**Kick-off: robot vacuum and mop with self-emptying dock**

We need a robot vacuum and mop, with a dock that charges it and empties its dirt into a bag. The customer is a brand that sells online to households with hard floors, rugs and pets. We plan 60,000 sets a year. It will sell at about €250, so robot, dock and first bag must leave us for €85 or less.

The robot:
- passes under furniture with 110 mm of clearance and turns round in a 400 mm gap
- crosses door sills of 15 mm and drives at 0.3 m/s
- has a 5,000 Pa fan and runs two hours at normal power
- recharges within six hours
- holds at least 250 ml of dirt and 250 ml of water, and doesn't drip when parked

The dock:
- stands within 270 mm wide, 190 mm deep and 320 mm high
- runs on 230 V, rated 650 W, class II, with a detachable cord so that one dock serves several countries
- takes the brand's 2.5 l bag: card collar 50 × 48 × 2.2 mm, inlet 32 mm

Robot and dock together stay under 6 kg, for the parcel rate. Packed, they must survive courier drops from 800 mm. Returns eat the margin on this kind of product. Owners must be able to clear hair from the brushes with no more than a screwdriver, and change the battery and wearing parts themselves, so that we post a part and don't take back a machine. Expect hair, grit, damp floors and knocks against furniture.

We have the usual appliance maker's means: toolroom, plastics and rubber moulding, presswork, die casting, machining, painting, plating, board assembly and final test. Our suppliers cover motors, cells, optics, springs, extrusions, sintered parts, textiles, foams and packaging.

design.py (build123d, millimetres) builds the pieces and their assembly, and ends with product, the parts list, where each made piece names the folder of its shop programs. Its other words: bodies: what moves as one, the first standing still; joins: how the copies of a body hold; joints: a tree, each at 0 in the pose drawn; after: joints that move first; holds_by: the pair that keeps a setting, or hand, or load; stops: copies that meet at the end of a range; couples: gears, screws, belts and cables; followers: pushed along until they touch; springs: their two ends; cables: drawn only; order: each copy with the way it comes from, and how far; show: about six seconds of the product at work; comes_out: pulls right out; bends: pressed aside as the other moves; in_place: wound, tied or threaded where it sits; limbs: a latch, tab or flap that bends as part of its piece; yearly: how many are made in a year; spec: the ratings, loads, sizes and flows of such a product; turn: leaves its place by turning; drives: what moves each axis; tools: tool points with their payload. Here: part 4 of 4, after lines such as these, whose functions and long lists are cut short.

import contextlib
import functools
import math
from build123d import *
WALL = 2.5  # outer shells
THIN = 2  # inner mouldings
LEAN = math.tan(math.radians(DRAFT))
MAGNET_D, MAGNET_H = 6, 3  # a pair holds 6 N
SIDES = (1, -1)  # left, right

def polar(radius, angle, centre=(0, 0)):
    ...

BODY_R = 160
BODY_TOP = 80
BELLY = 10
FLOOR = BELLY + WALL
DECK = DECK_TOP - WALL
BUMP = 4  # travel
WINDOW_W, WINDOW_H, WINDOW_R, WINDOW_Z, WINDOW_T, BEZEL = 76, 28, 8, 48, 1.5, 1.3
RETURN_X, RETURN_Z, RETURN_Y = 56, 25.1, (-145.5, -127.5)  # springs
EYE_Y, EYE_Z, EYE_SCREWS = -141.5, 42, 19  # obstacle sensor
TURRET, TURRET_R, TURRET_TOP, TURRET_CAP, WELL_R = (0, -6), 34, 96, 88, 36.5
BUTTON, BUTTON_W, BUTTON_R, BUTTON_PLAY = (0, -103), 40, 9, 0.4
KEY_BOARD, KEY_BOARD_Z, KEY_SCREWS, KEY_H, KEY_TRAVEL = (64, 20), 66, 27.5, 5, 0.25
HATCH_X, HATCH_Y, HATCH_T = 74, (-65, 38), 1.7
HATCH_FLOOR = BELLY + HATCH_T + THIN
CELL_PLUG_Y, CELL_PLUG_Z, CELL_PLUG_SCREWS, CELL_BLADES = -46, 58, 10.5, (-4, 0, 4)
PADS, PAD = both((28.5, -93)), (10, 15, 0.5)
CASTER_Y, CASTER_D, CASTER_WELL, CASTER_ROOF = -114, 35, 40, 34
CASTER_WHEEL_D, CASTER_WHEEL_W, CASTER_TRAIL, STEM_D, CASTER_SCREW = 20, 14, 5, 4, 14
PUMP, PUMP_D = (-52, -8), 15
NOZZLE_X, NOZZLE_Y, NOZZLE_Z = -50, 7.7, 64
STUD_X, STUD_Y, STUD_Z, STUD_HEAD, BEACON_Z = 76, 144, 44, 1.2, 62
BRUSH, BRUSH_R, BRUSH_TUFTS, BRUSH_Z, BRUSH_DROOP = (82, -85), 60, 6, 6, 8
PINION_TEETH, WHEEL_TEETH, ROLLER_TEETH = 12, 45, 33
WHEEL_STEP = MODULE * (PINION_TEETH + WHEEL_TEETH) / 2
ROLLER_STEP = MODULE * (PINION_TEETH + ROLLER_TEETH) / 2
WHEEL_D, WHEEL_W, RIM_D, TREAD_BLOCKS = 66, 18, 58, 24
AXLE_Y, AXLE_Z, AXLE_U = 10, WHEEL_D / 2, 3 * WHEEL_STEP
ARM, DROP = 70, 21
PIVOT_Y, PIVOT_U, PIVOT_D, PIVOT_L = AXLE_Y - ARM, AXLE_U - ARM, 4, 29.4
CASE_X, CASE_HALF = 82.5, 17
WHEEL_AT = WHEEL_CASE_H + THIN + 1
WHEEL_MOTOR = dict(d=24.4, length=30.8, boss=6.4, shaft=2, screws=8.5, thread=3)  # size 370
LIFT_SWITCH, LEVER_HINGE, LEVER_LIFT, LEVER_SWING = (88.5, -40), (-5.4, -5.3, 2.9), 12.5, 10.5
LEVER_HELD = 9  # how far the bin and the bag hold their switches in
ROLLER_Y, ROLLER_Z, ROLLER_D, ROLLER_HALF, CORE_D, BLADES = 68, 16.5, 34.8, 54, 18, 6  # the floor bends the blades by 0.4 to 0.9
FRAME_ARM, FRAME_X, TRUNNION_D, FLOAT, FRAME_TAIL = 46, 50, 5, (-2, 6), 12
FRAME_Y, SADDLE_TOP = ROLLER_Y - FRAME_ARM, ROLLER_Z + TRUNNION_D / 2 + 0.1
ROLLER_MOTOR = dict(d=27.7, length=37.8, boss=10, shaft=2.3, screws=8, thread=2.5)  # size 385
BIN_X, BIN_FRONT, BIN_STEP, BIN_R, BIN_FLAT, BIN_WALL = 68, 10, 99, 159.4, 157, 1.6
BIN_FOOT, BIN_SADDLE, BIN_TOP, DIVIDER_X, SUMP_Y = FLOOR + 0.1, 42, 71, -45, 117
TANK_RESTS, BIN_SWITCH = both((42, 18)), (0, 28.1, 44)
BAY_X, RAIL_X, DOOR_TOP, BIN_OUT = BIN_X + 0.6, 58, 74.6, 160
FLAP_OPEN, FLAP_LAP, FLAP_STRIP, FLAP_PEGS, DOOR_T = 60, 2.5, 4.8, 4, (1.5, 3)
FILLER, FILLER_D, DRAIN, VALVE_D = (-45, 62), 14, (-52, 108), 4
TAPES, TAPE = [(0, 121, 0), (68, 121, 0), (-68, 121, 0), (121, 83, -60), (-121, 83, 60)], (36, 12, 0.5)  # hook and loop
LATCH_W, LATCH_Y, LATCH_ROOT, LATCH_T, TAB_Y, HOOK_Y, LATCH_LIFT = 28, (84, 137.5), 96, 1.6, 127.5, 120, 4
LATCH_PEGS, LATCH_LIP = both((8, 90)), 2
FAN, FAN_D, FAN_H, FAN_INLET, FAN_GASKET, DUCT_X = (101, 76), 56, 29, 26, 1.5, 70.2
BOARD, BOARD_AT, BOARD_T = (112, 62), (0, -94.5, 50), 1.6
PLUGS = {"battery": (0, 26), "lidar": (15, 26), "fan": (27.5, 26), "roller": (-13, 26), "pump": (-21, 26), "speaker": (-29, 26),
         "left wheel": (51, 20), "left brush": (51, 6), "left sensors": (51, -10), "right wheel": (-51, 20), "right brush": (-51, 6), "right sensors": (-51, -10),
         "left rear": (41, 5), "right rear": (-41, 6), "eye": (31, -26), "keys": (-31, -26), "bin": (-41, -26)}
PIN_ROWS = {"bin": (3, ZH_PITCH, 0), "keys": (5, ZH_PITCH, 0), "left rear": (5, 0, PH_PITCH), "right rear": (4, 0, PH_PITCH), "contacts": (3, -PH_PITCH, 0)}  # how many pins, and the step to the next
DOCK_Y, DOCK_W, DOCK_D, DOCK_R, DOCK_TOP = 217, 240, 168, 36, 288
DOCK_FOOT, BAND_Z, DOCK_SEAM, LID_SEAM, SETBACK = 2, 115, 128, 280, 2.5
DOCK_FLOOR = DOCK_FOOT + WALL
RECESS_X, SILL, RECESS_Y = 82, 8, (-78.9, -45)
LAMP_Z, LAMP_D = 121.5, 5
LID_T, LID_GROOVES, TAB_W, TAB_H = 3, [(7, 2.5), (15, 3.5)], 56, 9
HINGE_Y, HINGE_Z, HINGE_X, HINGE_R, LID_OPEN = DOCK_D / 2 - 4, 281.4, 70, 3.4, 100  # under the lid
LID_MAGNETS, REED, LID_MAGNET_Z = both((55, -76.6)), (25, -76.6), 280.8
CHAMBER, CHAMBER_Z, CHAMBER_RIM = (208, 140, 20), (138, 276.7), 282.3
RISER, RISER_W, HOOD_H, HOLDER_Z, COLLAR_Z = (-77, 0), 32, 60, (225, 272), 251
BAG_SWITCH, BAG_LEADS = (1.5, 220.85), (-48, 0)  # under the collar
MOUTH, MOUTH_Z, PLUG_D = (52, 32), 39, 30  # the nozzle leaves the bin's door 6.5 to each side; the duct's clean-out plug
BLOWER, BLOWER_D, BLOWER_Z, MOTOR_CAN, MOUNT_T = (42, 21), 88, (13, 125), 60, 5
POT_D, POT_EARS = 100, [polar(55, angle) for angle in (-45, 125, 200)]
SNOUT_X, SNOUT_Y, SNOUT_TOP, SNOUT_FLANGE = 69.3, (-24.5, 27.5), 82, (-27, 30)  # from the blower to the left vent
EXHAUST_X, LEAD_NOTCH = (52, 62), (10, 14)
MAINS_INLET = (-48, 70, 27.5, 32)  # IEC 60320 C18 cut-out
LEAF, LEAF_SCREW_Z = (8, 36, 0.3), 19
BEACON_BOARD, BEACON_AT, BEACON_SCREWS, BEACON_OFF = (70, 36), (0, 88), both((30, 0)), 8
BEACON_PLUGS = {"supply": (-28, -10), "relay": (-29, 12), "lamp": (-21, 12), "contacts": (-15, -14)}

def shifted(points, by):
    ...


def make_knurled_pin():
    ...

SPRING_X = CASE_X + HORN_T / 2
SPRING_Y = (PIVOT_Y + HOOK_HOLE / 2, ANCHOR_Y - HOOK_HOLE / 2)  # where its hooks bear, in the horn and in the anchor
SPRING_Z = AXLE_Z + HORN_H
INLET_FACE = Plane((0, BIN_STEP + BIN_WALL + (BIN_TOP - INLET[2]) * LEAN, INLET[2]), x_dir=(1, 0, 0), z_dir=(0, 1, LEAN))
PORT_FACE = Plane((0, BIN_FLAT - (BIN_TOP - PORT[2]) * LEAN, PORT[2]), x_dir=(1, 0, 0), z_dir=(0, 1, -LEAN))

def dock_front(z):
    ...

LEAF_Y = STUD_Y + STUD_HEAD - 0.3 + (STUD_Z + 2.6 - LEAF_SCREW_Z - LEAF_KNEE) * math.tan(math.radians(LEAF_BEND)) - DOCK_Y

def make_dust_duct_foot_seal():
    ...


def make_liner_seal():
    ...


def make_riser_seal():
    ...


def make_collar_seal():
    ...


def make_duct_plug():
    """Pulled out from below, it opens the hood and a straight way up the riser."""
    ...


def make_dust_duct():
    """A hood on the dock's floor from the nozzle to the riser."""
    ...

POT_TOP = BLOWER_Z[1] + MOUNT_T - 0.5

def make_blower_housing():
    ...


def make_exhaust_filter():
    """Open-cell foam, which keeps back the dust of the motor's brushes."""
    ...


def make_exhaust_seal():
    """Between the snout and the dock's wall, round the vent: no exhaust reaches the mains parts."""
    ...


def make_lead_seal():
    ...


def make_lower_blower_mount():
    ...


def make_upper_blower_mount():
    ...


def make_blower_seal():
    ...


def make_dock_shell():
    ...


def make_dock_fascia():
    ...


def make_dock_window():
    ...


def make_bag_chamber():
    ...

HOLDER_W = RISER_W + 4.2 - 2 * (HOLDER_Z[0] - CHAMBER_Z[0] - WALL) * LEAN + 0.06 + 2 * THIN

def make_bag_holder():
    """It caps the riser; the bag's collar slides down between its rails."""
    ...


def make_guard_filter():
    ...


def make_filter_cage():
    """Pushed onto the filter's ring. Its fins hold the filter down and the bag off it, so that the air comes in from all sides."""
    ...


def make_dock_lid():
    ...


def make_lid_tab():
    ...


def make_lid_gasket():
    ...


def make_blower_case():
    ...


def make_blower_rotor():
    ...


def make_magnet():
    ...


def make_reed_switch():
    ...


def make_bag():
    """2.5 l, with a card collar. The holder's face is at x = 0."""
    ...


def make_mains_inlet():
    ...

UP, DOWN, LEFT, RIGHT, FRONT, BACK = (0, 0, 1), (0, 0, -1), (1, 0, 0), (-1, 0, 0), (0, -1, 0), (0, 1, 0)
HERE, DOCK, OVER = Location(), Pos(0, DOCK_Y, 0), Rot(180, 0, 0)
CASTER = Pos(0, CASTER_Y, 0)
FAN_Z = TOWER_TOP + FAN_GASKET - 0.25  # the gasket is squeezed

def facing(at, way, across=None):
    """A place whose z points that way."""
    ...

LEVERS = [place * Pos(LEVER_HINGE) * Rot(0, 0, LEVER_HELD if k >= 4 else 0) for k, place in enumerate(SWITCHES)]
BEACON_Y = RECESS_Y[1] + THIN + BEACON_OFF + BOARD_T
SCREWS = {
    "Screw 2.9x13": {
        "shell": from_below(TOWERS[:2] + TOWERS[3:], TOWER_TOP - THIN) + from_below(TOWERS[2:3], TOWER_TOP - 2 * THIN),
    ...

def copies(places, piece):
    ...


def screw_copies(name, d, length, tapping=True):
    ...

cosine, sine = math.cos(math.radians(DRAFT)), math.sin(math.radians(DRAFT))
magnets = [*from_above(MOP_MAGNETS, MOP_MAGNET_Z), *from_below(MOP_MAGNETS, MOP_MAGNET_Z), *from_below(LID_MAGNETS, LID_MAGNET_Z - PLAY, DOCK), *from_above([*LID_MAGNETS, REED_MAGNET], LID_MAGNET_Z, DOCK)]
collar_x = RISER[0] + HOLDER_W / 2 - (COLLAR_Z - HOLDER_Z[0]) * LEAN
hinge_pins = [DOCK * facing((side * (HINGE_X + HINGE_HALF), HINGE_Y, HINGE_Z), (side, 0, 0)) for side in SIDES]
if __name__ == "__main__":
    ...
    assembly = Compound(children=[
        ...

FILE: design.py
        DOCK * facing((MAINS_INLET[0], -dock_front(MAINS_INLET[1]), MAINS_INLET[1]), (0, cosine, -sine), RIGHT) * make_mains_inlet(),  # Mains inlet-1
        DOCK * make_dust_duct(),  # Dust duct-1
        DOCK * Pos(*RISER, DOCK_FOOT) * OVER * make_duct_plug(),  # Duct plug-1
        DOCK * Pos(0, 0, DOCK_FLOOR) * make_dust_duct_foot_seal(),  # Dust duct foot seal-1
        DOCK * facing((0, RECESS_Y[1] + THIN, MOUTH_Z), BACK) * make_liner_seal(),  # Liner seal-1
        DOCK * Pos(*RISER, DOCK_SEAM + WALL) * make_riser_seal(),  # Riser seal-1
        DOCK * Pos(*BLOWER, DOCK_FLOOR) * make_lower_blower_mount(),  # Lower blower mount-1
        DOCK * Pos(*BLOWER, BLOWER_Z[0]) * make_blower_case(),  # Blower-1
        DOCK * Pos(*BLOWER, BLOWER_Z[0]) * make_blower_rotor(),  # Blower rotor-1
        DOCK * Pos(*BLOWER, BLOWER_Z[1]) * make_upper_blower_mount(),  # Upper blower mount-1
        DOCK * Pos(*BLOWER) * make_blower_housing(),  # Blower housing-1
        DOCK * facing((BLOWER[0] + EXHAUST_X[0], BLOWER[1], 0), LEFT, BACK) * make_exhaust_filter(),  # Exhaust filter-1
        DOCK * facing((BLOWER[0] + SNOUT_X - 0.4, BLOWER[1], 0), LEFT, BACK) * make_exhaust_seal(),  # Exhaust seal-1
        DOCK * facing((BLOWER[0] - POT_D / 2 - 1.5, BLOWER[1], 0), LEFT, BACK) * make_lead_seal(),  # Lead seal-1
        DOCK * Pos(*BLOWER, POT_TOP + WALL) * make_blower_seal(),  # Blower seal-1
        DOCK * make_dock_shell(),  # Dock shell-1
        DOCK * make_dock_fascia(),  # Dock fascia-1
        DOCK * make_dock_window(),  # Dock window-1
        DOCK * make_bag_chamber(),  # Bag chamber-1
        DOCK * Pos(*RISER) * make_bag_holder(),  # Bag holder-1
        DOCK * facing((collar_x, RISER[1], COLLAR_Z), (cosine, 0, sine), BACK) * make_collar_seal(),  # Collar seal-1
        DOCK * Pos(*REED, CHAMBER_Z[1] - WALL - 3) * make_reed_switch(),  # Lid switch-1
        *copies(magnets, make_magnet()),  # Magnet
        DOCK * Pos(*BLOWER, CHAMBER_Z[0] + WALL) * make_guard_filter(),  # Guard filter-1
        DOCK * Pos(*BLOWER, CHAMBER_Z[0] + WALL) * make_filter_cage(),  # Filter cage-1
        DOCK * Pos(RISER[0] + HOLDER_W / 2, RISER[1]) * make_bag(),  # Dust bag-1
        DOCK * make_dock_lid(),  # Dock lid-1
        DOCK * facing((0, -DOCK_D / 2 + 1.5, LID_SEAM), FRONT) * make_lid_tab(),  # Lid tab-1
        DOCK * Pos(0, 0, DOCK_TOP - LID_T - 4) * make_lid_gasket(),  # Lid gasket-1
        *copies(hinge_pins + [CASTER * facing((CASTER_WHEEL_W / 2 + 2.6, CASTER_TRAIL, CASTER_WHEEL_D / 2), LEFT)], make_knurled_pin()),  # Knurled pin
        *screw_copies("Screw 2.9x13", 2.9, 13),  # Screw 2.9x13
        *screw_copies("Screw 2.9x9.5", 2.9, 9.5),  # Screw 2.9x9.5
        *screw_copies("Screw 2.2x9.5", 2.2, 9.5),  # Screw 2.2x9.5
        *screw_copies("Screw 2.2x6.5", 2.2, 6.5),  # Screw 2.2x6.5
        *screw_copies("Screw M3x6", 3, 6, False),  # Screw M3x6
        *screw_copies("Screw M2.5x5", 2.5, 5, False),  # Screw M2.5x5
    ])


def one(*names):
    return [f"{name}-1" for name in names]


def each(name, *numbers):
    return [f"{name}-{k}" for k in numbers]


def screws(*uses):
    """The copies that serve these uses."""
    return [f"{name}-{k}" for name, table in SCREWS.items() for k, use in enumerate((use for use, places in table.items() for _ in places), 1) if use in uses]


def made(material, finish, *names, **more):
    return {name: {"folder": name.lower().replace(" ", "_"), "material": material, "finish": finish, **more} for name in names}


def bought(what, material, finish, grams, **more):
    return {"bought": what, "material": material, "finish": finish, "grams": grams, **more}

def tapped(motor):
    return [{"male": False, "d": motor["thread"], "pitch": {3: 0.5, 2.5: 0.45}[motor["thread"]], "from": [0, way * motor["screws"], 0], "to": [0, way * motor["screws"], -4]} for way in SIDES]


def put(names, way=UP, travel=40):
    return {"put": [names] if isinstance(names, str) else names, "from": way, "travel": travel}


def group(name, first, *steps):
    return {"group": name, "steps": [{"put": [first] if isinstance(first, str) else first}, *steps]}


def hinge(name, on, at, axis, moves=None, **more):
    return {"name": name, "type": "hinge", "on": on, "moves": moves or name, "at": list(at), "axis": list(axis), **more}


def cable(d, finish, *points, start=UP, end=DOWN, body="robot", first=None):
    """A lead through points; first is the body of its first end, if that moves."""
    ways = [start, *(tuple(q - p for p, q in zip(a, b)) for a, b in zip(points, points[2:])), end]
    return {"d": d, "finish": finish, "through": [[first if first and k == 0 else body, list(p), list(Vector(way).normalized())] for k, (p, way) in enumerate(zip(points, ways))]}


def leads(count, d, *points, **ends):
    """Two or three leads side by side along one way: plus, minus, and the signal."""
    way, aside, cores = cable(d, None, *points, **ends)["through"], Vector(1, 1, 0), [[] for _ in range(count)]
    for body, point, heading in way:
        heading = Vector(heading)
        aside = (aside - heading * aside.dot(heading)).normalized()
        for k, core in enumerate(cores):
            u, v = polar(d / 2 / math.sin(math.pi / count), 360 * k / count)
            core.append([body, list(Vector(point) + aside * u + heading.cross(aside) * v), list(heading)])
    return [{"d": d, "finish": f"{colour} PVC", "through": core} for colour, core in zip(("red", "black", "yellow"), cores)]


def socket_place(sockets, name, pin):
    """A socket's middle on its board, or one of its pins, counted from 1."""
    if pin is None:
        return sockets[name]
    count, *step = PIN_ROWS[name]
    return tuple(middle + pitch * (pin - (count + 1) / 2) for middle, pitch in zip(sockets[name], step))


def plug(name, pin=None):
    """Down onto a socket of the main board."""
    x, y = shifted([socket_place(PLUGS, name, pin)], BOARD_AT)[0]
    return (x, y, BOARD_AT[2] + 8), (x, y, BOARD_AT[2] + BOARD_T)


def beacon_plug(name, pin=None):
    """Onto a socket on the back of the beacon board."""
    x, z = shifted([socket_place(BEACON_PLUGS, name, pin)], BEACON_AT)[0]
    return (x, BEACON_Y + 8, z), (x, BEACON_Y, z)


def plugged(name, count, d, *points, **ends):
    """Leads that fan out onto the first pins of a socket of the main board."""
    cores = leads(count, d, *points, *plug(name, (count + 1) / 2), **ends)
    for pin, core in enumerate(cores, 1):
        core["through"][-1][1] = list(plug(name, pin)[1])
    return cores


def dock_cable(d, finish, *points, **ends):
    return cable(d, finish, *((x, y + DOCK_Y, z) for x, y, z in points), body="dock", **ends)


def reed_way(aside):
    """From one end of the lid's switch, down in front of the chamber and through the shell's floor."""
    x, y = REED
    return (x + aside, y, CHAMBER_Z[1] - WALL - 3), *((px + aside / 5, py, z) for px, py, z in ((x, -75, 220), (22, -74, 150), (14, -67, 134.5), (-10, -49, 134), (-28, -34, 133), (-32, -28, 121)))


def bag_switch_way(aside):
    """From a terminal of the bag's switch, down beside the riser and through the chamber's floor."""
    x, (hole_x, hole_y) = RISER[0] + HOLDER_W / 2 + BAG_SWITCH[0] + 2.9, BAG_LEADS
    return (x, aside, BAG_SWITCH[1] - 5), (x, aside / 5, 170), *((hole_x, hole_y + aside / 12, z) for z in (CHAMBER_Z[0] + 7, CHAMBER_Z[0] - 1)), (-40, -8, 133)


def blower_way(aside):
    """Through the seal in the housing's notch and up to the motor."""
    (x, y), z = BLOWER, LEAD_NOTCH[1] - 4.5
    return [(x - back, y + aside, high) for back, high in ((60, z), (47, z), (40.5, 20), (29.5, 29))]


def dock_leads(d, *points, **ends):
    return leads(2, d, *((x, y + DOCK_Y, z) for x, y, z in points), body="dock", **ends)


GREY, BLACK, GLOSS, DOCK_GREY, IVORY = "#3c3d40 plastic", "#1e1e20 plastic", "#08080a plastic", "#4b4b4e plastic", "#ece8dc plastic"
WHEEL_MOTOR_NAME = "brushed DC motor 370, 12 V 4 W, 4600 rpm, with flatted shaft and magnetic encoder"
ROLLER_MOTOR_NAME = "brushed DC motor RS-385, 12 V 12 W, 9500 rpm, with flatted shaft"
BRUSH_MOTOR_NAME = "side brush gear motor 12 V 1.5 W, 45 to 1, 150 rpm"
FAN_NAME = "centrifugal fan with brushless motor 14.4 V 30 W, 36000 rpm, 5000 Pa, with driver"
LIDAR_NAME = "360 degree lidar 5 V 2 W, with motor and belt drive"
BLOWER_NAME = "vacuum blower with universal motor 230 V 650 W, with thermal cut-out"
SWITCH_NAME = "snap-action microswitch with hinge lever, 13 x 6, 3 A"
FILTER_NAME = "pleated HEPA filter cartridge 41 x 32 x 50, with nylon mesh screen"
TAPE_NAME = "hook and loop tape 12 x 36, low profile"
KEY_NAME = "tactile switch 6 x 6 x 5, surface mount, 1.6 N"
WHEEL_RATIO, ROLLER_RATIO = WHEEL_TEETH / PINION_TEETH, ROLLER_TEETH / PINION_TEETH
TRACK = 2 * (CASE_X + WHEEL_AT + WHEEL_W / 2)
OUT = 220

bodies, joints, couples, stops, springs, joins, drives, cables, modules = {}, [], [], [], [], [], [], [], []
for k, (hand, side) in enumerate(zip(("left", "right"), SIDES), 1):
    Hand, out, inward, motor_y = hand.capitalize(), (side, 0, 0), (-side, 0, 0), AXLE_Y - AXLE_U
    case, cover, lid, motor, rotor, pinion_copy, axle = f"{Hand} gearcase-1", f"{Hand} wheel cover-1", *(f"{n}-{k}" for n in ("Gearcase lid", "Wheel motor", "Wheel rotor", "Wheel pinion", "Wheel axle"))
    first, second, last, hub, tyre, pivot = *each("Wheel cluster gear", k, k + 2), *(f"{n}-{k}" for n in ("Axle gear", "Wheel hub", "Tyre", "Arm pivot"))
    pins, inner, outer, tufts = each("Gear pin", k, k + 2), f"Inner axle bush-{k}", f"Outer axle bush-{k}", each("Bristle tuft", *range(1 + BRUSH_TUFTS * (k - 1), 1 + BRUSH_TUFTS * k))
    bodies |= {f"{hand} arm": [case, lid, motor, inner, outer, *pins, *screws(f"{hand} lid", f"{hand} motor")], f"{hand} wheel": [axle, last, hub, tyre],
               f"{hand} second gear": [second], f"{hand} first gear": [first], f"{hand} rotor": [rotor, pinion_copy],
               f"{hand} brush": [f"Brush output-{k}", f"Brush hub-{k}", *tufts, *screws(f"{hand} brush")]}
    joints += [hinge(f"{hand} arm", "robot", (side * CASE_X, PIVOT_Y, AXLE_Z), RIGHT, range=[0, DROP], lifted=True),
               hinge(f"{hand} wheel", f"{hand} arm", (side * TRACK / 2, AXLE_Y, AXLE_Z), LEFT),
               *(hinge(f"{hand} {name}", f"{hand} arm", (side * (CASE_X + 8), motor_y + n * WHEEL_STEP, AXLE_Z), LEFT) for n, name in ((2, "second gear"), (1, "first gear"), (0, "rotor"))),
               hinge(f"{hand} brush", "robot", (side * BRUSH[0], BRUSH[1], BELLY), (0, 0, -side))]
    couples += [{"follows": f"{hand} {a}", "drive": f"{hand} {b}", "ratio": -WHEEL_RATIO, "between": pair}
                for a, b, pair in (("second gear", "wheel", [second, last]), ("first gear", "second gear", [first, second]), ("rotor", "first gear", [pinion_copy, first]))]
    stops += [{"joint": f"{hand} arm", "at": at, "between": [case, cover]} for at in (0, DROP)]
    springs += [{"copy": f"Wheel spring-{k}", "from": [f"{hand} arm", [side * SPRING_X, SPRING_Y[0], SPRING_Z]], "to": ["robot", [side * SPRING_X, SPRING_Y[1], SPRING_Z]]},
                {"copy": f"Bumper spring-{k}", "from": ["bumper", [side * RETURN_X, RETURN_Y[0], RETURN_Z]], "to": ["robot", [side * RETURN_X, RETURN_Y[1], RETURN_Z]]}]
    joins += [[a, b, "press"] for a, b in ((pinion_copy, rotor), (inner, case), (outer, lid), (last, axle), (hub, axle), (pivot, cover), (f"Switch-{k}", cover), (f"Switch-{k + 2}", "Chassis-1"),
                                           (f"Charging stud-{k}", "Upper shell-1"), (f"Roller end-{k}", "Roller core-1"), (f"Knurled pin-{k}", "Bag chamber-1"), (f"Tank valve-{k}", "Bin-1"))]
    joins += [[a, b, "glue"] for a, b in ((f"Beacon receiver-{k}", "Upper shell-1"), (f"Charging pad-{k}", "Chassis-1"),
                                          (f"Magnet-{k}", "Bin-1"), (f"Magnet-{k + 2}", "Mop plate-1"), (f"Magnet-{k + 4}", "Bag chamber-1"), (f"Magnet-{k + 6}", "Dock lid-1"))]
    joins += [[f"Magnet-{k}", f"Magnet-{k + 2}", "magnet"], [tyre, hub, "overmould"], *([f"Brush hub-{k}", tuft, "overmould"] for tuft in tufts)]
    drives += [{"joint": f"{hand} wheel", "by": [motor, rotor], "rated": 0.15, "peak": 0.5, "speed": 520},
               {"joint": f"{hand} brush", "by": [f"Brush gearmotor-{k}", f"Brush output-{k}"], "rated": 0.03, "peak": 0.1, "speed": 900}]
    modules += [group(f"{hand} lid", lid, put(outer, inward, 15)), group(f"{hand} tyre", hub, {"put": [tyre], "in_place": "poured"}),
                group(f"{hand} brush", tufts, {"put": [f"Brush hub-{k}"], "in_place": "poured"}),
                group(f"{hand} module", case, put([inner, *pins], out), put([motor, rotor], inward), put(screws(f"{hand} motor"), out), put(pinion_copy, out), put(first, out), put(second, out),
                      put(last, out), put(f"@{hand} lid", out), put(screws(f"{hand} lid"), out), put(f"@{hand} tyre", out), put(axle, out, 50), put(cover, UP, 80), put(pivot, out),
                      put([f"Switch-{k}", f"Switch lever-{k}"]), put(f"Wheel spring-{k}"))]
    at = lambda *points: [(side * x, y, z) for x, y, z in points]
    cables += [*leads(3, 1.4, *at((44.7, -32.7, 33), (42, -37, 44), (43, -50, 58), (48, -67, 64)), *plug(f"{hand} wheel"), start=inward, first=f"{hand} arm"),
               *leads(2, 1, *at((64, -85, 43), (63, -86, 54), (57, -88, 63)), *plug(f"{hand} brush")),
               *leads(3, 0.8, *at((33, -121, 26.5), (40, -112, 36), (57, -101, 44), (60, -102, 56), (55, -104, 63)), *plug(f"{hand} sensors")),
               *leads(3, 0.8, *at((117, -44, 26.5), (117, -55, 40), (100, -80, 50), (62, -101, 65)), *plug(f"{hand} sensors")),
               *leads(2, 0.8, *at((100, -96, 29), (95, -92, 36), (78, -98, 52), (60, -104, 64)), *plug(f"{hand} sensors"), start=BACK),
               *leads(2, 0.8, *at((88.5, -35, 56.4), (94, -29, 58), (99.5, -40, 58), (92, -76, 60), (61, -99, 67)), *plug(f"{hand} sensors"), start=BACK),
               cable(2, "red PVC", *at((STUD_X, STUD_Y - 8, STUD_Z), (76, 124, 52), (76, 104, 68), (75, 50, 69), (73, -20, 66), (62, -68, 67), (46, -84, 66)), *plug(f"{hand} rear", PIN_ROWS[f"{hand} rear"][0]), start=FRONT),
               *plugged(f"{hand} rear", 3, 0.8, *at((STUD_X, 132.8, BEACON_Z), (77, 120, 67), (78, 100, 71), (77, 50, 72), (75, -20, 69), (63, -68, 69), (47, -89, 68)), start=FRONT),
               cable(1.4, "red PVC", *at((*PADS[0], BELLY + PAD[2]), (*PADS[0], 30), (*PADS[0], BOARD_AT[2])), end=UP)]

followers = []
for k, (name, pressed_by) in enumerate((("left lift switch", "Left gearcase-1"), ("right lift switch", "Right gearcase-1"), ("left bumper switch", "Bumper-1"), ("right bumper switch", "Bumper-1"),
                                        ("bin switch", "Bin-1"), ("bag switch", "Dust bag-1")), 1):
    pivot = LEVERS[k - 1]
    bodies[name] = [f"Switch lever-{k}"]
    joints.append(hinge(name, "dock" if name == "bag switch" else "robot", pivot.position, pivot.z_axis.direction, range=[-LEVER_HELD, 0] if name in ("bin switch", "bag switch") else [0, LEVER_SWING]))
    followers.append({"joint": name, "between": [f"Switch lever-{k}", pressed_by], "toward": -1})

hooks, loops = (each(name, *range(1, len(TAPES) + 1)) for name in ("Hook tape", "Loop tape"))
bodies = {
    "dock": one("Dock base"),
    "robot": [*one("Chassis", "Upper shell", "Top panel", "Gloss panel", "Trim strip", "Turret cage", "Turret disc", "Underside panel", "Left wheel cover", "Right wheel cover", "Bin latch", "Pump", "Air nozzle",
                   "Fan duct", "Duct seal", "Fan gasket", "Fan", "Lidar", "Main board", "Key board", "Key switch", "Battery", "Battery connector", "Obstacle sensor", "Loudspeaker", "Fan duct foot seal",
                   "Bulkhead", "Throat bellows", "Throat seal", "Caster plate"),
              *(f"{name}-{k}" for name in ("Charging pad", "Charging stud", "Brush gearmotor", "Pivot plate", "Beacon receiver", "Bumper spring", "Wheel spring", "Arm pivot") for k in (1, 2)),
              *each("Switch", 1, 2, 3, 4, 5), *each("Cliff sensor", 1, 2, 3, 4),
              *screws("shell", "lidar", "fan", "wheel covers", "panel", "main board", "brush drives", "battery", "eye", "saddles", "key board", "bulkhead", "caster")],
    **bodies,
    "bumper": [*one("Bumper", "Bumper strip", "Front window", "Window bezel"), *screws("bumper")],
    "button": one("Button pad", "Key plunger"),
    "caster": [*one("Caster fork", "Caster stem"), "Knurled pin-3"],
    "caster wheel": one("Caster wheel"),
    "roller frame": [*one("Roller frame", "Roller gearcase", "Roller motor", "Roller guard", "Guard lip", "Roller gear pin", "Roller gear stub"), *each("Roller bush", 1, 2), *screws("roller case", "roller motor")],
    "roller": [*one("Roller core", "Roller blades", "Roller gear"), *each("Roller end", 1, 2)],
    "roller cluster": one("Roller cluster gear"),
    "roller rotor": one("Roller rotor", "Roller pinion"),
    "bin": [*one("Bin", "Tank cover", "Bin lid", "Bin lid seal", "Filler plug", "Inlet flap", "Port flap", "Filter", "Filter screen", "Filter seal", "Mop plate", "Mop cloth"),
            *each("Tank valve", 1, 2), *each("Magnet", 1, 2, 3, 4), *hooks, *loops],
    "lidar": one("Lidar head"),
    "fan": one("Fan impeller"),
    "blower": one("Blower rotor"),
    "bag": one("Dust bag"),
    "dock lid": [*one("Dock lid", "Lid tab", "Lid gasket"), *each("Magnet", 7, 8, 9)],
}
rolled = math.degrees(OUT / (WHEEL_D / 2))
turned = 60 * TRACK / WHEEL_D

product = {
    "name": "Robot vacuum and mop with self-emptying dock",
    "yearly": 60000,
    "pieces": {
        **made("ABS", GREY, "Upper shell", "Bumper", "Bumper strip", "Chassis", "Underside panel"),
        **made("ABS", "#313235 plastic", "Top panel", "Bin latch"),
        **made("ABS", GLOSS, "Gloss panel", "Turret cage"),
        **made("ABS", "chrome", "Trim strip", "Window bezel"),
        **made("ABS", BLACK, "Left wheel cover", "Right wheel cover", "Left gearcase", "Right gearcase", "Gearcase lid", "Wheel hub", "Roller frame", "Roller gearcase", "Roller guard", "Fan duct", "Mop plate",
               "Bulkhead", "Beacon baffle", "Filter cage", "Caster plate"),
        **made("ABS", "#9a9da2 plastic", "Roller core"),
        **made("ABS", "#4a4c50 plastic", "Bin", "Tank cover", "Bin lid"),
        **made("PC", "#8d8e92 plastic", "Button pad"),
        **made("PC", GLOSS, "Front window", "Dock window", "Dock liner"),
        **made("acetal (POM)", IVORY, "Wheel pinion", "Wheel cluster gear", "Axle gear", "Roller pinion", "Roller cluster gear", "Roller gear", "Roller end"),
        **made("acetal (POM)", "#313235 plastic", "Caster fork", "Caster wheel"),
        **made("TPE", "black rubber", "Tyre"),
        **made("TPU", "black rubber", "Brush hub"),  # Shore 55 D, for its square socket
        **made("TPE", "grey rubber", "Roller blades"),
        **made("silicone", "grey rubber", "Filler plug", "Air nozzle", "Bin lid seal", "Duct plug", "Throat bellows"),
        **made("rubber EPDM", "black rubber", "Inlet flap", "Port flap", "Guard lip", "Fan gasket", "Lower blower mount", "Upper blower mount"),
        **made("foam", "black foam", "Throat seal", "Duct seal", "Nozzle seal", "Blower seal", "Guard filter", "Lid gasket", "Filter seal", "Fan duct foot seal", "Dust duct foot seal", "Liner seal", "Riser seal", "Collar seal",
               "Exhaust filter", "Exhaust seal", "Lead seal"),
        **made("felt", "grey felt", "Mop cloth"),
        **made("aluminium 5052-H32", "brushed aluminium", "Turret disc"),
        **made("stainless steel 304", "stainless steel", "Charging pad"),
        **made("steel DC01", "zinc steel", "Pivot plate"),
        **made("phosphor bronze", "nickel", "Contact leaf", flexible=True),
        **made("brass C260", "nickel", "Charging stud"),
        **made("stainless steel 304", "stainless steel", "Wheel axle", "Caster stem", "Knurled pin", "Roller gear stub", "Arm pivot"),
        **made("spring steel", "steel", "Wheel spring", "Bumper spring"),
        **made("FR4", "green circuit board", "Main board", "Key board", "Beacon board"),
        **made("ABS V0", DOCK_GREY, "Dock base", "Dock shell"),
        **made("ABS", DOCK_GREY, "Dock lid", "Lid tab"),
        **made("ABS", "#5c5b60 plastic", "Dock fascia"),
        **made("ABS V0", BLACK, "Bag chamber", "Bag holder", "Dust duct", "Blower housing"),
        "Wheel motor": bought(WHEEL_MOTOR_NAME, "steel", "zinc steel", 52, threads=tapped(WHEEL_MOTOR)),
        "Wheel rotor": bought(WHEEL_MOTOR_NAME, "steel", "steel", 3),
        "Roller motor": bought(ROLLER_MOTOR_NAME, "steel", "zinc steel", 75, threads=tapped(ROLLER_MOTOR)),
        "Roller rotor": bought(ROLLER_MOTOR_NAME, "steel", "steel", 1.5),
        "Brush gearmotor": bought(BRUSH_MOTOR_NAME, "ABS", BLACK, 42),
        "Brush output": bought(BRUSH_MOTOR_NAME, "acetal", IVORY, 1),
        "Bristle tuft": bought("tuft of nylon bristles 0.2 x 50", "PA6", BLACK, 0.3, flexible=True),
        "Fan": bought(FAN_NAME, "PBT", BLACK, 95),
        "Fan impeller": bought(FAN_NAME, "PBT", IVORY, 15),
        "Lidar": bought(LIDAR_NAME, "ABS", BLACK, 115),
        "Lidar head": bought(LIDAR_NAME, "ABS", GLOSS, 45),
        "Blower": bought(BLOWER_NAME, "steel", "zinc steel", 560),
        "Blower rotor": bought(BLOWER_NAME, "steel", "aluminium", 260),
        "Switch": bought(SWITCH_NAME, "PBT", BLACK, 0.5),
        "Switch lever": bought(SWITCH_NAME, "stainless steel", "stainless steel", 0.1),
        "Key switch": bought(KEY_NAME, "PA6", BLACK, 0.25),
        "Key plunger": bought(KEY_NAME, "acetal", GREY, 0.03),
        "Battery": bought("lithium-ion battery pack 14.4 V 2600 mAh, 4 x 18650, with 10 A protection board and thermistor", "PVC", "blue plastic", 195),
        "Battery connector": bought("battery blade connector, 3 poles at 4 mm, 10 A", "PA6", BLACK, 2),
        "Tank valve": bought("silicone duckbill valve 4 mm, opens at 2 kPa", "silicone", "grey rubber", 0.1),  # a full tank stands at 0.6 kPa
        "Lid switch": bought("reed switch in a moulded case 14 x 4 x 3, normally open, 0.5 A", "PBT", BLACK, 0.4),
        "Magnet": {"bought": f"MAGNET {MAGNET_D}x{MAGNET_H}"},
        "Cliff sensor": bought("infrared cliff sensor 3.3 V", "PC", GLOSS, 2),
        "Obstacle sensor": bought("infrared obstacle sensor 3.3 V", "PC", GLOSS, 5),
        "Beacon receiver": bought("infrared receiver 38 kHz, 3.3 V", "epoxy", GLOSS, 0.3),
        "Loudspeaker": bought("voice loudspeaker 28 mm, 8 ohm, 0.5 W", "steel", "zinc steel", 5.5),
        "Pump": bought("micro diaphragm air pump 5 V 0.6 W", "ABS", IVORY, 14),
        "Filter": bought(FILTER_NAME, "PET", "white", 12),
        "Filter screen": bought(FILTER_NAME, "PA6", "#9a9da2 plastic", 1),
        "Hook tape": bought(TAPE_NAME, "PA6", BLACK, 0.15),
        "Loop tape": bought(TAPE_NAME, "fabric", "grey felt", 0.1),
        "Dust bag": bought("dust bag 2.5 l with card collar", "fabric", "white", 22),
        "Power supply": bought("open frame power supply 230 V to 19 V, 0.8 A, 15 W", "circuit board", "green circuit board", 46),
        "Blower relay": bought("solid state relay 10 A, 230 V AC, control 3 to 32 V DC", "PBT", BLACK, 30),
        "Mains inlet": bought("IEC appliance inlet C18 for class II, 10 A, with fuse T5A, snap-in", "PA6", BLACK, 17),
        "Dock lamp": bought("flat top LED 5 mm, cyan, 3 V 20 mA", "epoxy", "#7fe6f0 plastic", 0.3),
        "Inner axle bush": bought("sintered bronze bush 4 x 8 x 4", "sintered bronze", "bronze", 1),
        "Outer axle bush": bought("sintered bronze bush 5 x 9 x 5", "sintered bronze", "bronze", 1.5),
        "Roller bush": bought("sintered bronze bush 6 x 10 x 6", "sintered bronze", "bronze", 2),
        "Dock foot": {"bought": "FOOT 12x2"},
        **{name: {"bought": f"ISO2338 {size}"} for name, size in (("Gear pin", "2x20"), ("Roller gear pin", "2x14"))},
        **{name: {"bought": name.replace("Screw M", "ISO7045 M").replace("Screw", "TAPPING")} for name in SCREWS},  # the motors' screws go in with thread locker
    },
    "bodies": bodies,
    "joins": joins + [[f"{a}-1", f"{b}-1", how] for how, pairs in {
        "glue": [("Top panel", "Upper shell"), ("Gloss panel", "Upper shell"), ("Trim strip", "Upper shell"), ("Turret disc", "Turret cage"), ("Front window", "Bumper"), ("Window bezel", "Bumper"),
                 ("Throat seal", "Bulkhead"), ("Duct seal", "Fan duct"), ("Exhaust seal", "Blower housing"), ("Lead seal", "Dock base"), ("Loudspeaker", "Chassis"),
                 ("Nozzle seal", "Dock liner"), ("Blower seal", "Blower housing"), ("Dock fascia", "Dock shell"), ("Dock window", "Dock shell"), ("Bag holder", "Bag chamber"),
                 ("Lid tab", "Dock lid"), ("Lid gasket", "Dock lid"), ("Dock lamp", "Dock base"), ("Pump", "Chassis"),
                 ("Filter seal", "Filter"), ("Fan duct foot seal", "Chassis"), ("Dust duct foot seal", "Dock base"), ("Liner seal", "Dock liner"), ("Riser seal", "Dock shell"),
                 ("Collar seal", "Bag holder"), ("Lid switch", "Bag chamber")],
        "press": [("Caster stem", "Caster fork"), ("Roller gear stub", "Roller gearcase"), ("Roller pinion", "Roller rotor"), ("Filler plug", "Tank cover"),
                  ("Bin lid seal", "Bin lid"), ("Bin lid seal", "Bin"), ("Air nozzle", "Upper shell"), ("Duct plug", "Dock base"), ("Filter cage", "Bag chamber"), ("Exhaust filter", "Blower housing")],
        "snap": [("Mains inlet", "Dock base"), ("Roller guard", "Roller frame"), ("Guard lip", "Roller guard"), ("Throat bellows", "Bulkhead"), ("Inlet flap", "Bin"), ("Port flap", "Bin")],
        "weld": [("Tank cover", "Bin"), ("Bin latch", "Upper shell")], "solder": [("Key switch", "Key board")], "overmould": [("Roller blades", "Roller core")]}.items() for a, b in pairs]
        + [[hook, "Mop plate-1", "glue"] for hook in hooks] + [[loop, "Mop cloth-1", "sew"] for loop in loops] + [["Switch-5", "Chassis-1", "press"], ["Switch-6", "Bag holder-1", "press"]]
        + [["Knurled pin-3", "Caster fork-1", "press"], ["Magnet-9", "Dock lid-1", "glue"]] + [[f"Cliff sensor-{k}", "Chassis-1", "glue"] for k in (1, 2, 3, 4)] + [[f"Dock foot-{k}", "Dock base-1", "glue"] for k in (1, 2, 3, 4)],
    "joints": [
        {"name": "travel", "type": "turn-slide", "on": "dock", "moves": "robot", "at": [0, AXLE_Y, AXLE_Z], "axis": FRONT, "about": UP, "range": {"slide": [0, OUT], "turn": [-180, 180]},
         "after": {"travel.slide": OUT}, "comes_out": True},
        *joints,
        {"name": "bumper", "type": "slide", "on": "robot", "moves": "bumper", "at": [0, -BODY_R, WINDOW_Z], "axis": BACK, "range": [0, BUMP]},  # hit on one side it also yaws
        {"name": "button", "type": "slide", "on": "robot", "moves": "button", "at": [*BUTTON, BODY_TOP], "axis": DOWN, "range": [0, KEY_TRAVEL], "holds_by": one("Key plunger", "Key switch")},
        {"name": "bin", "type": "slide", "on": "robot", "moves": "bin", "at": [0, BIN_STEP, BIN_SADDLE], "axis": BACK, "range": [0, BIN_OUT], "comes_out": True,
         "after": {"travel.slide": OUT, "latch": LATCH_LIFT}, "holds_by": one("Bin latch", "Bin lid")},
        hinge("caster", "robot", (0, CASTER_Y, CASTER_ROOF), UP),
        hinge("caster wheel", "caster", (0, CASTER_Y + CASTER_TRAIL, CASTER_WHEEL_D / 2), LEFT),
        hinge("roller frame", "robot", (0, FRAME_Y, ROLLER_Z), LEFT, range=list(FLOAT), lifted=True, holds_by="load"),  # it rides on the floor, and drops into a hollow
        *(hinge(name, "roller frame", (x, ROLLER_Y, ROLLER_Z + n * ROLLER_STEP), LEFT) for n, (name, x) in enumerate((("roller", 0), ("roller cluster", -83), ("roller rotor", -83)))),
        hinge("lidar", "robot", (*TURRET, DECK), UP),
        hinge("fan", "robot", (*FAN, FAN_Z + 20), UP),
        hinge("blower", "dock", (BLOWER[0], BLOWER[1] + DOCK_Y, 70), UP),
        hinge("dock lid", "dock", (0, HINGE_Y + DOCK_Y, HINGE_Z), RIGHT, range=[0, LID_OPEN], holds_by="hand"),  # shut, magnets hold it; open, it leans past centre
        {"name": "bag", "type": "slide", "on": "dock", "moves": "bag", "at": [RISER[0] + HOLDER_W / 2, RISER[1] + DOCK_Y, COLLAR_Z], "axis": UP, "range": [0, CHAMBER_RIM - CHAMBER_Z[0]],
         "comes_out": True, "after": {"dock lid": LID_OPEN}, "holds_by": "hand"},
    ],
    "limbs": [{"name": "latch", "of": "Bin latch-1", "box": [[-LATCH_W, LATCH_ROOT, BIN_TOP], [LATCH_W, LATCH_Y[1] + 1, BODY_TOP + 1]], "at": [0, LATCH_ROOT, DECK - LATCH_T / 2], "axis": LEFT, "range": [0, LATCH_LIFT]},
              *({"name": name.lower(), "of": f"{name}-1", "box": [[-BIN_X, face.origin.Y - 2, BIN_FOOT], [BIN_X, face.origin.Y + 4, face.origin.Z]], "at": list(face.origin + face.z_dir), "axis": LEFT, "range": [0, FLAP_OPEN]}
                for name, face in (("Inlet flap", INLET_FACE), ("Port flap", PORT_FACE)))],
    "stops": stops + [{"joint": "bumper", "at": at, "between": one("Bumper strip", "Chassis")} for at in (0, BUMP)] + [{"joint": "roller frame", "at": at, "between": one("Roller frame", "Chassis")} for at in FLOAT]
        + [{"joint": "dock lid", "at": at, "between": one("Dock lid", stop)} for at, stop in ((0, "Dock shell"), (LID_OPEN, "Bag chamber"))] + [{"joint": "bag", "at": 0, "between": one("Dust bag", "Bag holder")}],
    "couples": couples + [{"follows": "roller cluster", "drive": "roller", "ratio": -ROLLER_RATIO, "between": one("Roller cluster gear", "Roller gear")},
                          {"follows": "roller rotor", "drive": "roller cluster", "ratio": -ROLLER_RATIO, "between": one("Roller pinion", "Roller cluster gear")}],
    "springs": springs,
    "followers": followers,
    "bends": [["Contact leaf-1", "Charging stud-1"], ["Contact leaf-2", "Charging stud-2"], ["Throat bellows-1", "Roller frame-1"]],
    "drives": drives + [{"joint": "roller", "by": one("Roller motor", "Roller rotor"), "rated": 0.05, "peak": 0.25, "speed": 7200},
                        {"joint": "lidar", "by": one("Lidar", "Lidar head"), "rated": 0.004, "peak": 0.01, "speed": 1800},
                        {"joint": "fan", "by": one("Fan", "Fan impeller"), "rated": 0.006, "peak": 0.02, "speed": 216000},
                        {"joint": "blower", "by": one("Blower", "Blower rotor"), "rated": 0.12, "peak": 0.3, "speed": 180000}],
    "tools": [{"on": "Bin-1", "at": [0, BIN_STEP, BIN_SADDLE], "payload_kg": 0.4}],
    # Mains, 230 V 3 A, class II, in double-insulated leads: inlet and its fuse, to the 19 V supply and, through the relay, to the blower. The lid's reed and the bag's switch lie in the relay's control lead.
    # 19 V 0.8 A: supply, beacon board (lamp, three beams, relay control, probe and switch of the contacts), contact leaves, charging studs (or the pads, on a plain charger).
    # In the robot it feeds the charger (16.8 V, 0.6 A) and, past the power latch, the 5 V stage, so that the dock wakes a robot whose pack is flat.
    # Battery, 14.4 V, 9 A peak: blade connector and fuse of 10 A, then a switch that the controller opens when the button, a dropped wheel or a missing bin says stop; behind it three H-bridges
    # with current limit (wheels 1.4 A each, roller 3 A), two transistors (side brushes, 0.4 A each) and the fan, which has its own driver (2.1 A). Shunts show a jammed roller or brush.
    # In normal cleaning the robot takes 17 W (fan 8, roller 3, wheels 2, side brushes 1, lidar and logic 3), which the pack gives for 2.2 hours.
    # Power latch: the button turns the robot on and the controller holds it on; off, in the carton or when stranded, it takes 0.05 mA.
    # 5 V 1 A, stepped down: lidar, pump, amplifier and loudspeaker. 3.3 V 0.5 A: controller, radio, gyro, encoders, cliff, obstacle and beacon sensors, switches, key board.
    # The leads of the lidar and the key board and the pump's tube lie in loops, so that the upper shell can stand 100 above the chassis while they are plugged.
    # Each has its own plug on the main board; a side's cliff sensors, bumper switch and lift switch share one. Plugs with unlike pins differ in series or pin count.
    "cables": cables + [
        *leads(3, 1.6, (0, CELL_PLUG_Y, CELL_PLUG_Z + THIN), (0, -50, 66), (0, -61, 67), *plug("battery")),
        *leads(3, 1.1, (42, -19, 59), (42, -38, 60), (28, -53, 67), (0, -54, 72), (-24, -50, 72), (-32, -58, 72), (-22, -66, 72), (4, -66, 72), (13, -68, 67), *plug("lidar"), start=FRONT),
        *leads(3, 1.2, (95, 60, 70.7), (95, 40, 67), (94, -30, 66), (90, -74, 65), (60, -77, 66), (36, -71, 65), *plug("fan"), start=FRONT),
        *(cable(1.3, f"{colour} PVC", (-131, ROLLER_Y - 1.4, ROLLER_Z + 2 * ROLLER_STEP + 10 * way), (-139, 48, 48 + 5 * way),
                *((x, y, z + 0.65 * way) for x, y, z in ((-145, 18, 56), (-134, -14, 58), (-118, -50, 62), (-92, -78, 64), (-50, -76, 68), (-20, -71, 66))),
                *((x - 0.65 * way, y, z) for x, y, z in plug("roller")), start=FRONT, first="roller frame") for colour, way in zip(("red", "black"), SIDES)),
        *leads(2, 0.8, (-116, 72, 15.7), (-128, 62, 22), (-146, 26, 30), (-145, 8, 38), (-134, -18, 52), (-116, -52, 58), (-90, -80, 61), (-45, -73, 64), *plug("speaker")),
        *leads(2, 0.8, (PUMP[0], PUMP[1] - PUMP_D / 2, 40), (-48, -23, 50), (-40, -40, 60), (-26, -61, 64), *plug("pump"), start=FRONT),
        *leads(3, 0.9, (10, EYE_Y + 5, 49), (15, -131, 55), (25, -125, 63), *plug("eye"), start=BACK),
        *plugged("keys", 3, 0.9, (-17, BUTTON[1], KEY_BOARD_Z), (-14, -99, 58), (0, -87, 60), (20, -92, 61), (22, -110, 61), (0, -120, 61), (-22, -121, 64), start=DOWN),
        *plugged("bin", 2, 0.8, (0, BIN_SWITCH[1] - 5, BIN_SWITCH[2] + 3), (-8, 12, 46), (-32, -6, 46), (-41, -22, 52), (-36, -50, 60), (-36, -84, 62), (-40, -112, 64), start=FRONT),
        cable(4, "clear silicone", (*PUMP, HATCH_FLOOR + 37), (-58, -18, 61), (-65, -36, 60), (-65, -52, 60), (-54, -62, 68), (-44, -50, 70), (-47, -28, 70), (-50, -13, 66),
              (NOZZLE_X, NOZZLE_Y - 9.5, NOZZLE_Z), end=BACK),
        dock_cable(2.4, "brown PVC", (-41, 50, 73), (-42, 30, 76), (-52, 0, 82), (-65, -32, 88), start=FRONT, end=RIGHT),
        dock_cable(2.4, "brown PVC", (-41, 50, 73), (-48, 40, 62), (-70, 46, 44), (-78, 50, 26), start=FRONT),
        dock_cable(2.4, "blue PVC", (-55, 50, 73), (-62, 42, 64), (-76, 52, 44), (-78, 56, 26), start=FRONT),
        dock_cable(2.4, "brown PVC", (-65, -32, 79), (-46, -2, 76), (-34, 17, 58), (-28, 19, 24), *blower_way(-2.5), start=LEFT, end=LEFT),
        dock_cable(2.4, "blue PVC", (-55, 50, 73), (-48, 34, 62), (-34, 26, 44), (-28, 24, 24), *blower_way(2.5), start=FRONT, end=LEFT),
        *dock_leads(1.2, (-18, 53, 26), (-14, 54, 60), (-16, 42, 96), (-20, 8, 102), (-27, -12, 84), *beacon_plug("supply"), end=FRONT),
        dock_cable(0.8, "black PVC", (-68, -32, 101), (-58, -28, 109), (-38, -21, 103), *beacon_plug("relay"), start=UP, end=FRONT),
        dock_cable(0.8, "red PVC", *reed_way(5), (-30, -19, 109), *beacon_plug("relay"), start=DOWN, end=FRONT),
        dock_cable(0.8, "red PVC", *reed_way(-5)[:-1], *bag_switch_way(5.08)[::-1], start=DOWN, end=UP),
        dock_cable(0.8, "red PVC", *bag_switch_way(-5.08), (-38, -18, 124), (-60, -27, 115), (-74, -32, 101), start=DOWN),
        *dock_leads(0.8, (0, dock_front(LAMP_Z) + WALL + 1, LAMP_Z), (0, -60, 122), (-6, -38, 120), (-18, -22, 111), *beacon_plug("lamp"), start=BACK, end=FRONT),
        dock_cable(1.6, "red PVC", (STUD_X - 4, LEAF_Y + LEAF[2], LEAF_SCREW_Z), (STUD_X - 7, -52, LEAF_SCREW_Z), (STUD_X - 7, -42, LEAF_SCREW_Z), (64, -36, 32), (42, -36, 62), (10, -27, 66), (-10, -19, 70), *beacon_plug("contacts", 1), start=BACK, end=FRONT),
        dock_cable(1.6, "black PVC", (4 - STUD_X, LEAF_Y + LEAF[2], LEAF_SCREW_Z), (7 - STUD_X, -52, LEAF_SCREW_Z), (7 - STUD_X, -42, LEAF_SCREW_Z), (-66, -33, 34), (-52, -33, 64), (-22, -20, 68), *beacon_plug("contacts", 2), start=BACK, end=FRONT),
    ],
    "order": [
        {"put": one("Dock base")}, put(each("Dock foot", 1, 2, 3, 4), DOWN, 10), put("Dock lamp-1", BACK, 10), put("Duct plug-1", DOWN, 10), put(one("Dust duct foot seal", "Lead seal"), UP, 130), put(one("Power supply", "Lower blower mount"), UP, 130),
        group("dirt duct", "Dust duct-1", put("Blower relay-1", FRONT), put(screws("relay"), FRONT)), put("@dirt duct", UP, 130), put(screws("supply", "duct"), UP, 130), put("Mains inlet-1", (0, 1, -LEAN)),
        group("liner", "Dock liner-1", put([*one("Nozzle seal"), *each("Contact leaf", 1, 2)], FRONT), put(screws("leaves"), FRONT), put("Beacon baffle-1", BACK), put(one("Beacon board", "Liner seal"), BACK), put(screws("beacon"), BACK)),
        put("@liner", UP, 130), put(screws("liner"), UP, 130), put(one("Blower", "Blower rotor"), UP, 130), put("Upper blower mount-1"),
        group("housing", "Blower housing-1", put("Exhaust filter-1", DOWN, 80), put("Exhaust seal-1", LEFT)), put("@housing", UP, 130), put(screws("blower"), UP, 130), put("Blower seal-1"),

        put("Dock shell-1", UP, 60), put(screws("dock shell"), UP, 170), put("Dock fascia-1", FRONT), put("Dock window-1", FRONT), put("Riser seal-1", UP, 160),
        group("chamber", "Bag chamber-1", put("Lid switch-1", DOWN), put(each("Magnet", 5, 6))), put("@chamber", UP, 160), put(screws("chamber"), UP, 160),
        group("holder", "Bag holder-1", put("Collar seal-1", LEFT), put(["Switch-6", "Switch lever-6"], LEFT)), put("@holder", UP, 150), put("Guard filter-1", UP, 150), put("Filter cage-1", UP, 150), put("Dust bag-1", UP, 150),
        group("lid", "Dock lid-1", put("Lid tab-1", FRONT), put(["Lid gasket-1", *each("Magnet", 7, 8, 9)], DOWN)), put("@lid"), put("Knurled pin-1", LEFT, 50), put("Knurled pin-2", RIGHT, 50),
        *modules,
        group("roller drive", "Roller gearcase-1", put("Roller gear stub-1", RIGHT), put("Roller gear pin-1", LEFT), put(one("Roller motor", "Roller rotor"), RIGHT), put(screws("roller motor"), LEFT), put("Roller pinion-1", LEFT),
              put("Roller cluster gear-1", LEFT), put("Roller gear-1", LEFT)),
        group("roller", "Roller core-1", {"put": one("Roller blades"), "in_place": "poured"}, put("Roller end-1", LEFT), put("Roller end-2", RIGHT), put("Roller bush-1", LEFT), put("Roller bush-2", RIGHT)),
        group("guard", "Roller guard-1", put("Guard lip-1", DOWN)), group("bulkhead", "Bulkhead-1", put("Throat bellows-1", FRONT), put("Throat seal-1", BACK)),
        group("roller unit", "Roller frame-1", put("@roller drive", RIGHT), put(screws("roller case"), LEFT, 15), put("@roller", DOWN), put("@guard", DOWN), put("@bulkhead", BACK)),
        group("caster", "Caster fork-1", put("Caster wheel-1", DOWN), put("Knurled pin-3", LEFT), put("Caster plate-1"), put("Caster stem-1")),
        group("duct", "Fan duct-1", put("Duct seal-1", RIGHT)),
        group("keys", "Key board-1", put(one("Key switch", "Key plunger"))),
        group("top", "Upper shell-1", put(each("Charging stud", 1, 2) + each("Beacon receiver", 1, 2), BACK, 15), put(one("Air nozzle", "Turret cage"), DOWN, 60), put("Turret disc-1"),
              {"put": one("Bin latch"), "path": [[0, -LATCH_LIP + 0.1, 0], [0, 0, -60]]},
              put(one("Lidar", "Lidar head"), DOWN, 70), put("@keys", DOWN, 60), put(screws("lidar", "key board"), DOWN, 60), put("Button pad-1"), put("Trim strip-1"), put("Top panel-1"), put("Gloss panel-1")),
        group("bumper", "Bumper-1", put("Window bezel-1", FRONT), put("Front window-1", FRONT)),
        group("filter", one("Filter", "Filter screen"), put("Filter seal-1", LEFT)), group("bin lid", "Bin lid-1", put("Bin lid seal-1", DOWN)), group("mop", "Mop plate-1", put(each("Magnet", 3, 4)),
              *(put(list(pair), DOWN) for pair in zip(hooks, loops)), put("Mop cloth-1", DOWN)),
        group("bin", "Bin-1", put("Inlet flap-1", BACK, 10), put("Port flap-1", BACK), put("Tank valve-1", UP, 70), put("Tank valve-2", FRONT), put(each("Magnet", 1, 2), DOWN), put("Tank cover-1"),
              put("@filter", UP, 60), put("@bin lid"), put("Filler plug-1"), put("@mop", DOWN)),
        group("robot", "Chassis-1", put(each("Charging pad", 1, 2), DOWN), put([*each("Cliff sensor", 1, 2, 3, 4), *one("Loudspeaker", "Pump", "Obstacle sensor", "Battery connector", "Fan duct foot seal")], UP, 60), put(screws("eye", "battery")),
              *(put([f"Switch-{k}", f"Switch lever-{k}"]) for k in (3, 4, 5)), put("@caster", DOWN), put(screws("caster"), DOWN),
              *(put([f"Brush gearmotor-{k}", f"Brush output-{k}"], UP, 60) for k in (1, 2)), put(screws("brush drives"), UP, 60),
              put("@left module", UP, 80), put("@right module", UP, 80), put(screws("wheel covers"), UP, 70), put("@roller unit", UP, 80), put(each("Pivot plate", 1, 2), UP, 60), put(screws("saddles", "bulkhead"), UP, 60),
              put("@duct", UP, 70), put("Fan gasket-1"), put(one("Fan", "Fan impeller")), put(screws("fan")), put("Main board-1"), put(screws("main board")), put(each("Bumper spring", 1, 2)),
              put("@top", UP, 70), put(screws("shell"), DOWN, 50), put("@bumper", UP, 80), put("Bumper strip-1", DOWN), put(screws("bumper"), DOWN),
              put("Battery-1", DOWN, 60), {"put": one("Underside panel"), "turn": {"at": [0, HATCH_Y[1], FLOOR], "axis": LEFT, "angle": 8}, "path": [[0, -3.8, -0.5], [0, 0, -30]]},
              put(screws("panel"), DOWN), put("@left brush", DOWN), put("@right brush", DOWN), put(screws("left brush", "right brush"), DOWN),
              {"put": ["@bin"], "from": BACK, "travel": BIN_OUT}),
        put("@robot", FRONT, 80),
    ],
    "show": [
        {"move": {"lidar": 360, "blower": 720, "port flap": FLAP_OPEN, "inlet flap": FLAP_OPEN, "button": KEY_TRAVEL}, "seconds": 0.8, "steady": True},
        {"move": {"button": 0, "port flap": 0, "travel.slide": OUT, "left wheel": rolled, "right wheel": rolled, "caster wheel": rolled * WHEEL_D / CASTER_WHEEL_D, "left brush": 900, "right brush": 900, "roller": 1440, "fan": 1440, "lidar": 1080}, "seconds": 2.2},
        {"move": {"travel.turn": 60, "left wheel": rolled - turned, "right wheel": rolled + turned, "caster": 90, "left brush": 1440, "right brush": 1440, "roller": 2160, "fan": 2160, "lidar": 1440, "dock lid": LID_OPEN}, "seconds": 1.4},
        {"move": {"travel.turn": 0, "left wheel": rolled, "right wheel": rolled, "caster": 180, "left brush": 1980, "right brush": 1980, "roller": 2880, "fan": 2880, "lidar": 1800, "dock lid": 0}, "seconds": 1.2},
        {"move": {"travel.slide": 0, "inlet flap": 0, "left wheel": 0, "right wheel": 0, "caster wheel": 2 * rolled * WHEEL_D / CASTER_WHEEL_D, "lidar": 2520}, "seconds": 1.6},
    ],
    "spec": {"grams": 5000,
             "volts": 230, "watts": 650, "run_hours": 2,
             "flows": [{"of": "water", "bar": 0.03, "in": [*FILLER, BIN_TOP - 8], "out": [*DRAIN, BIN_FOOT - 2], "bore": 1}]},
}
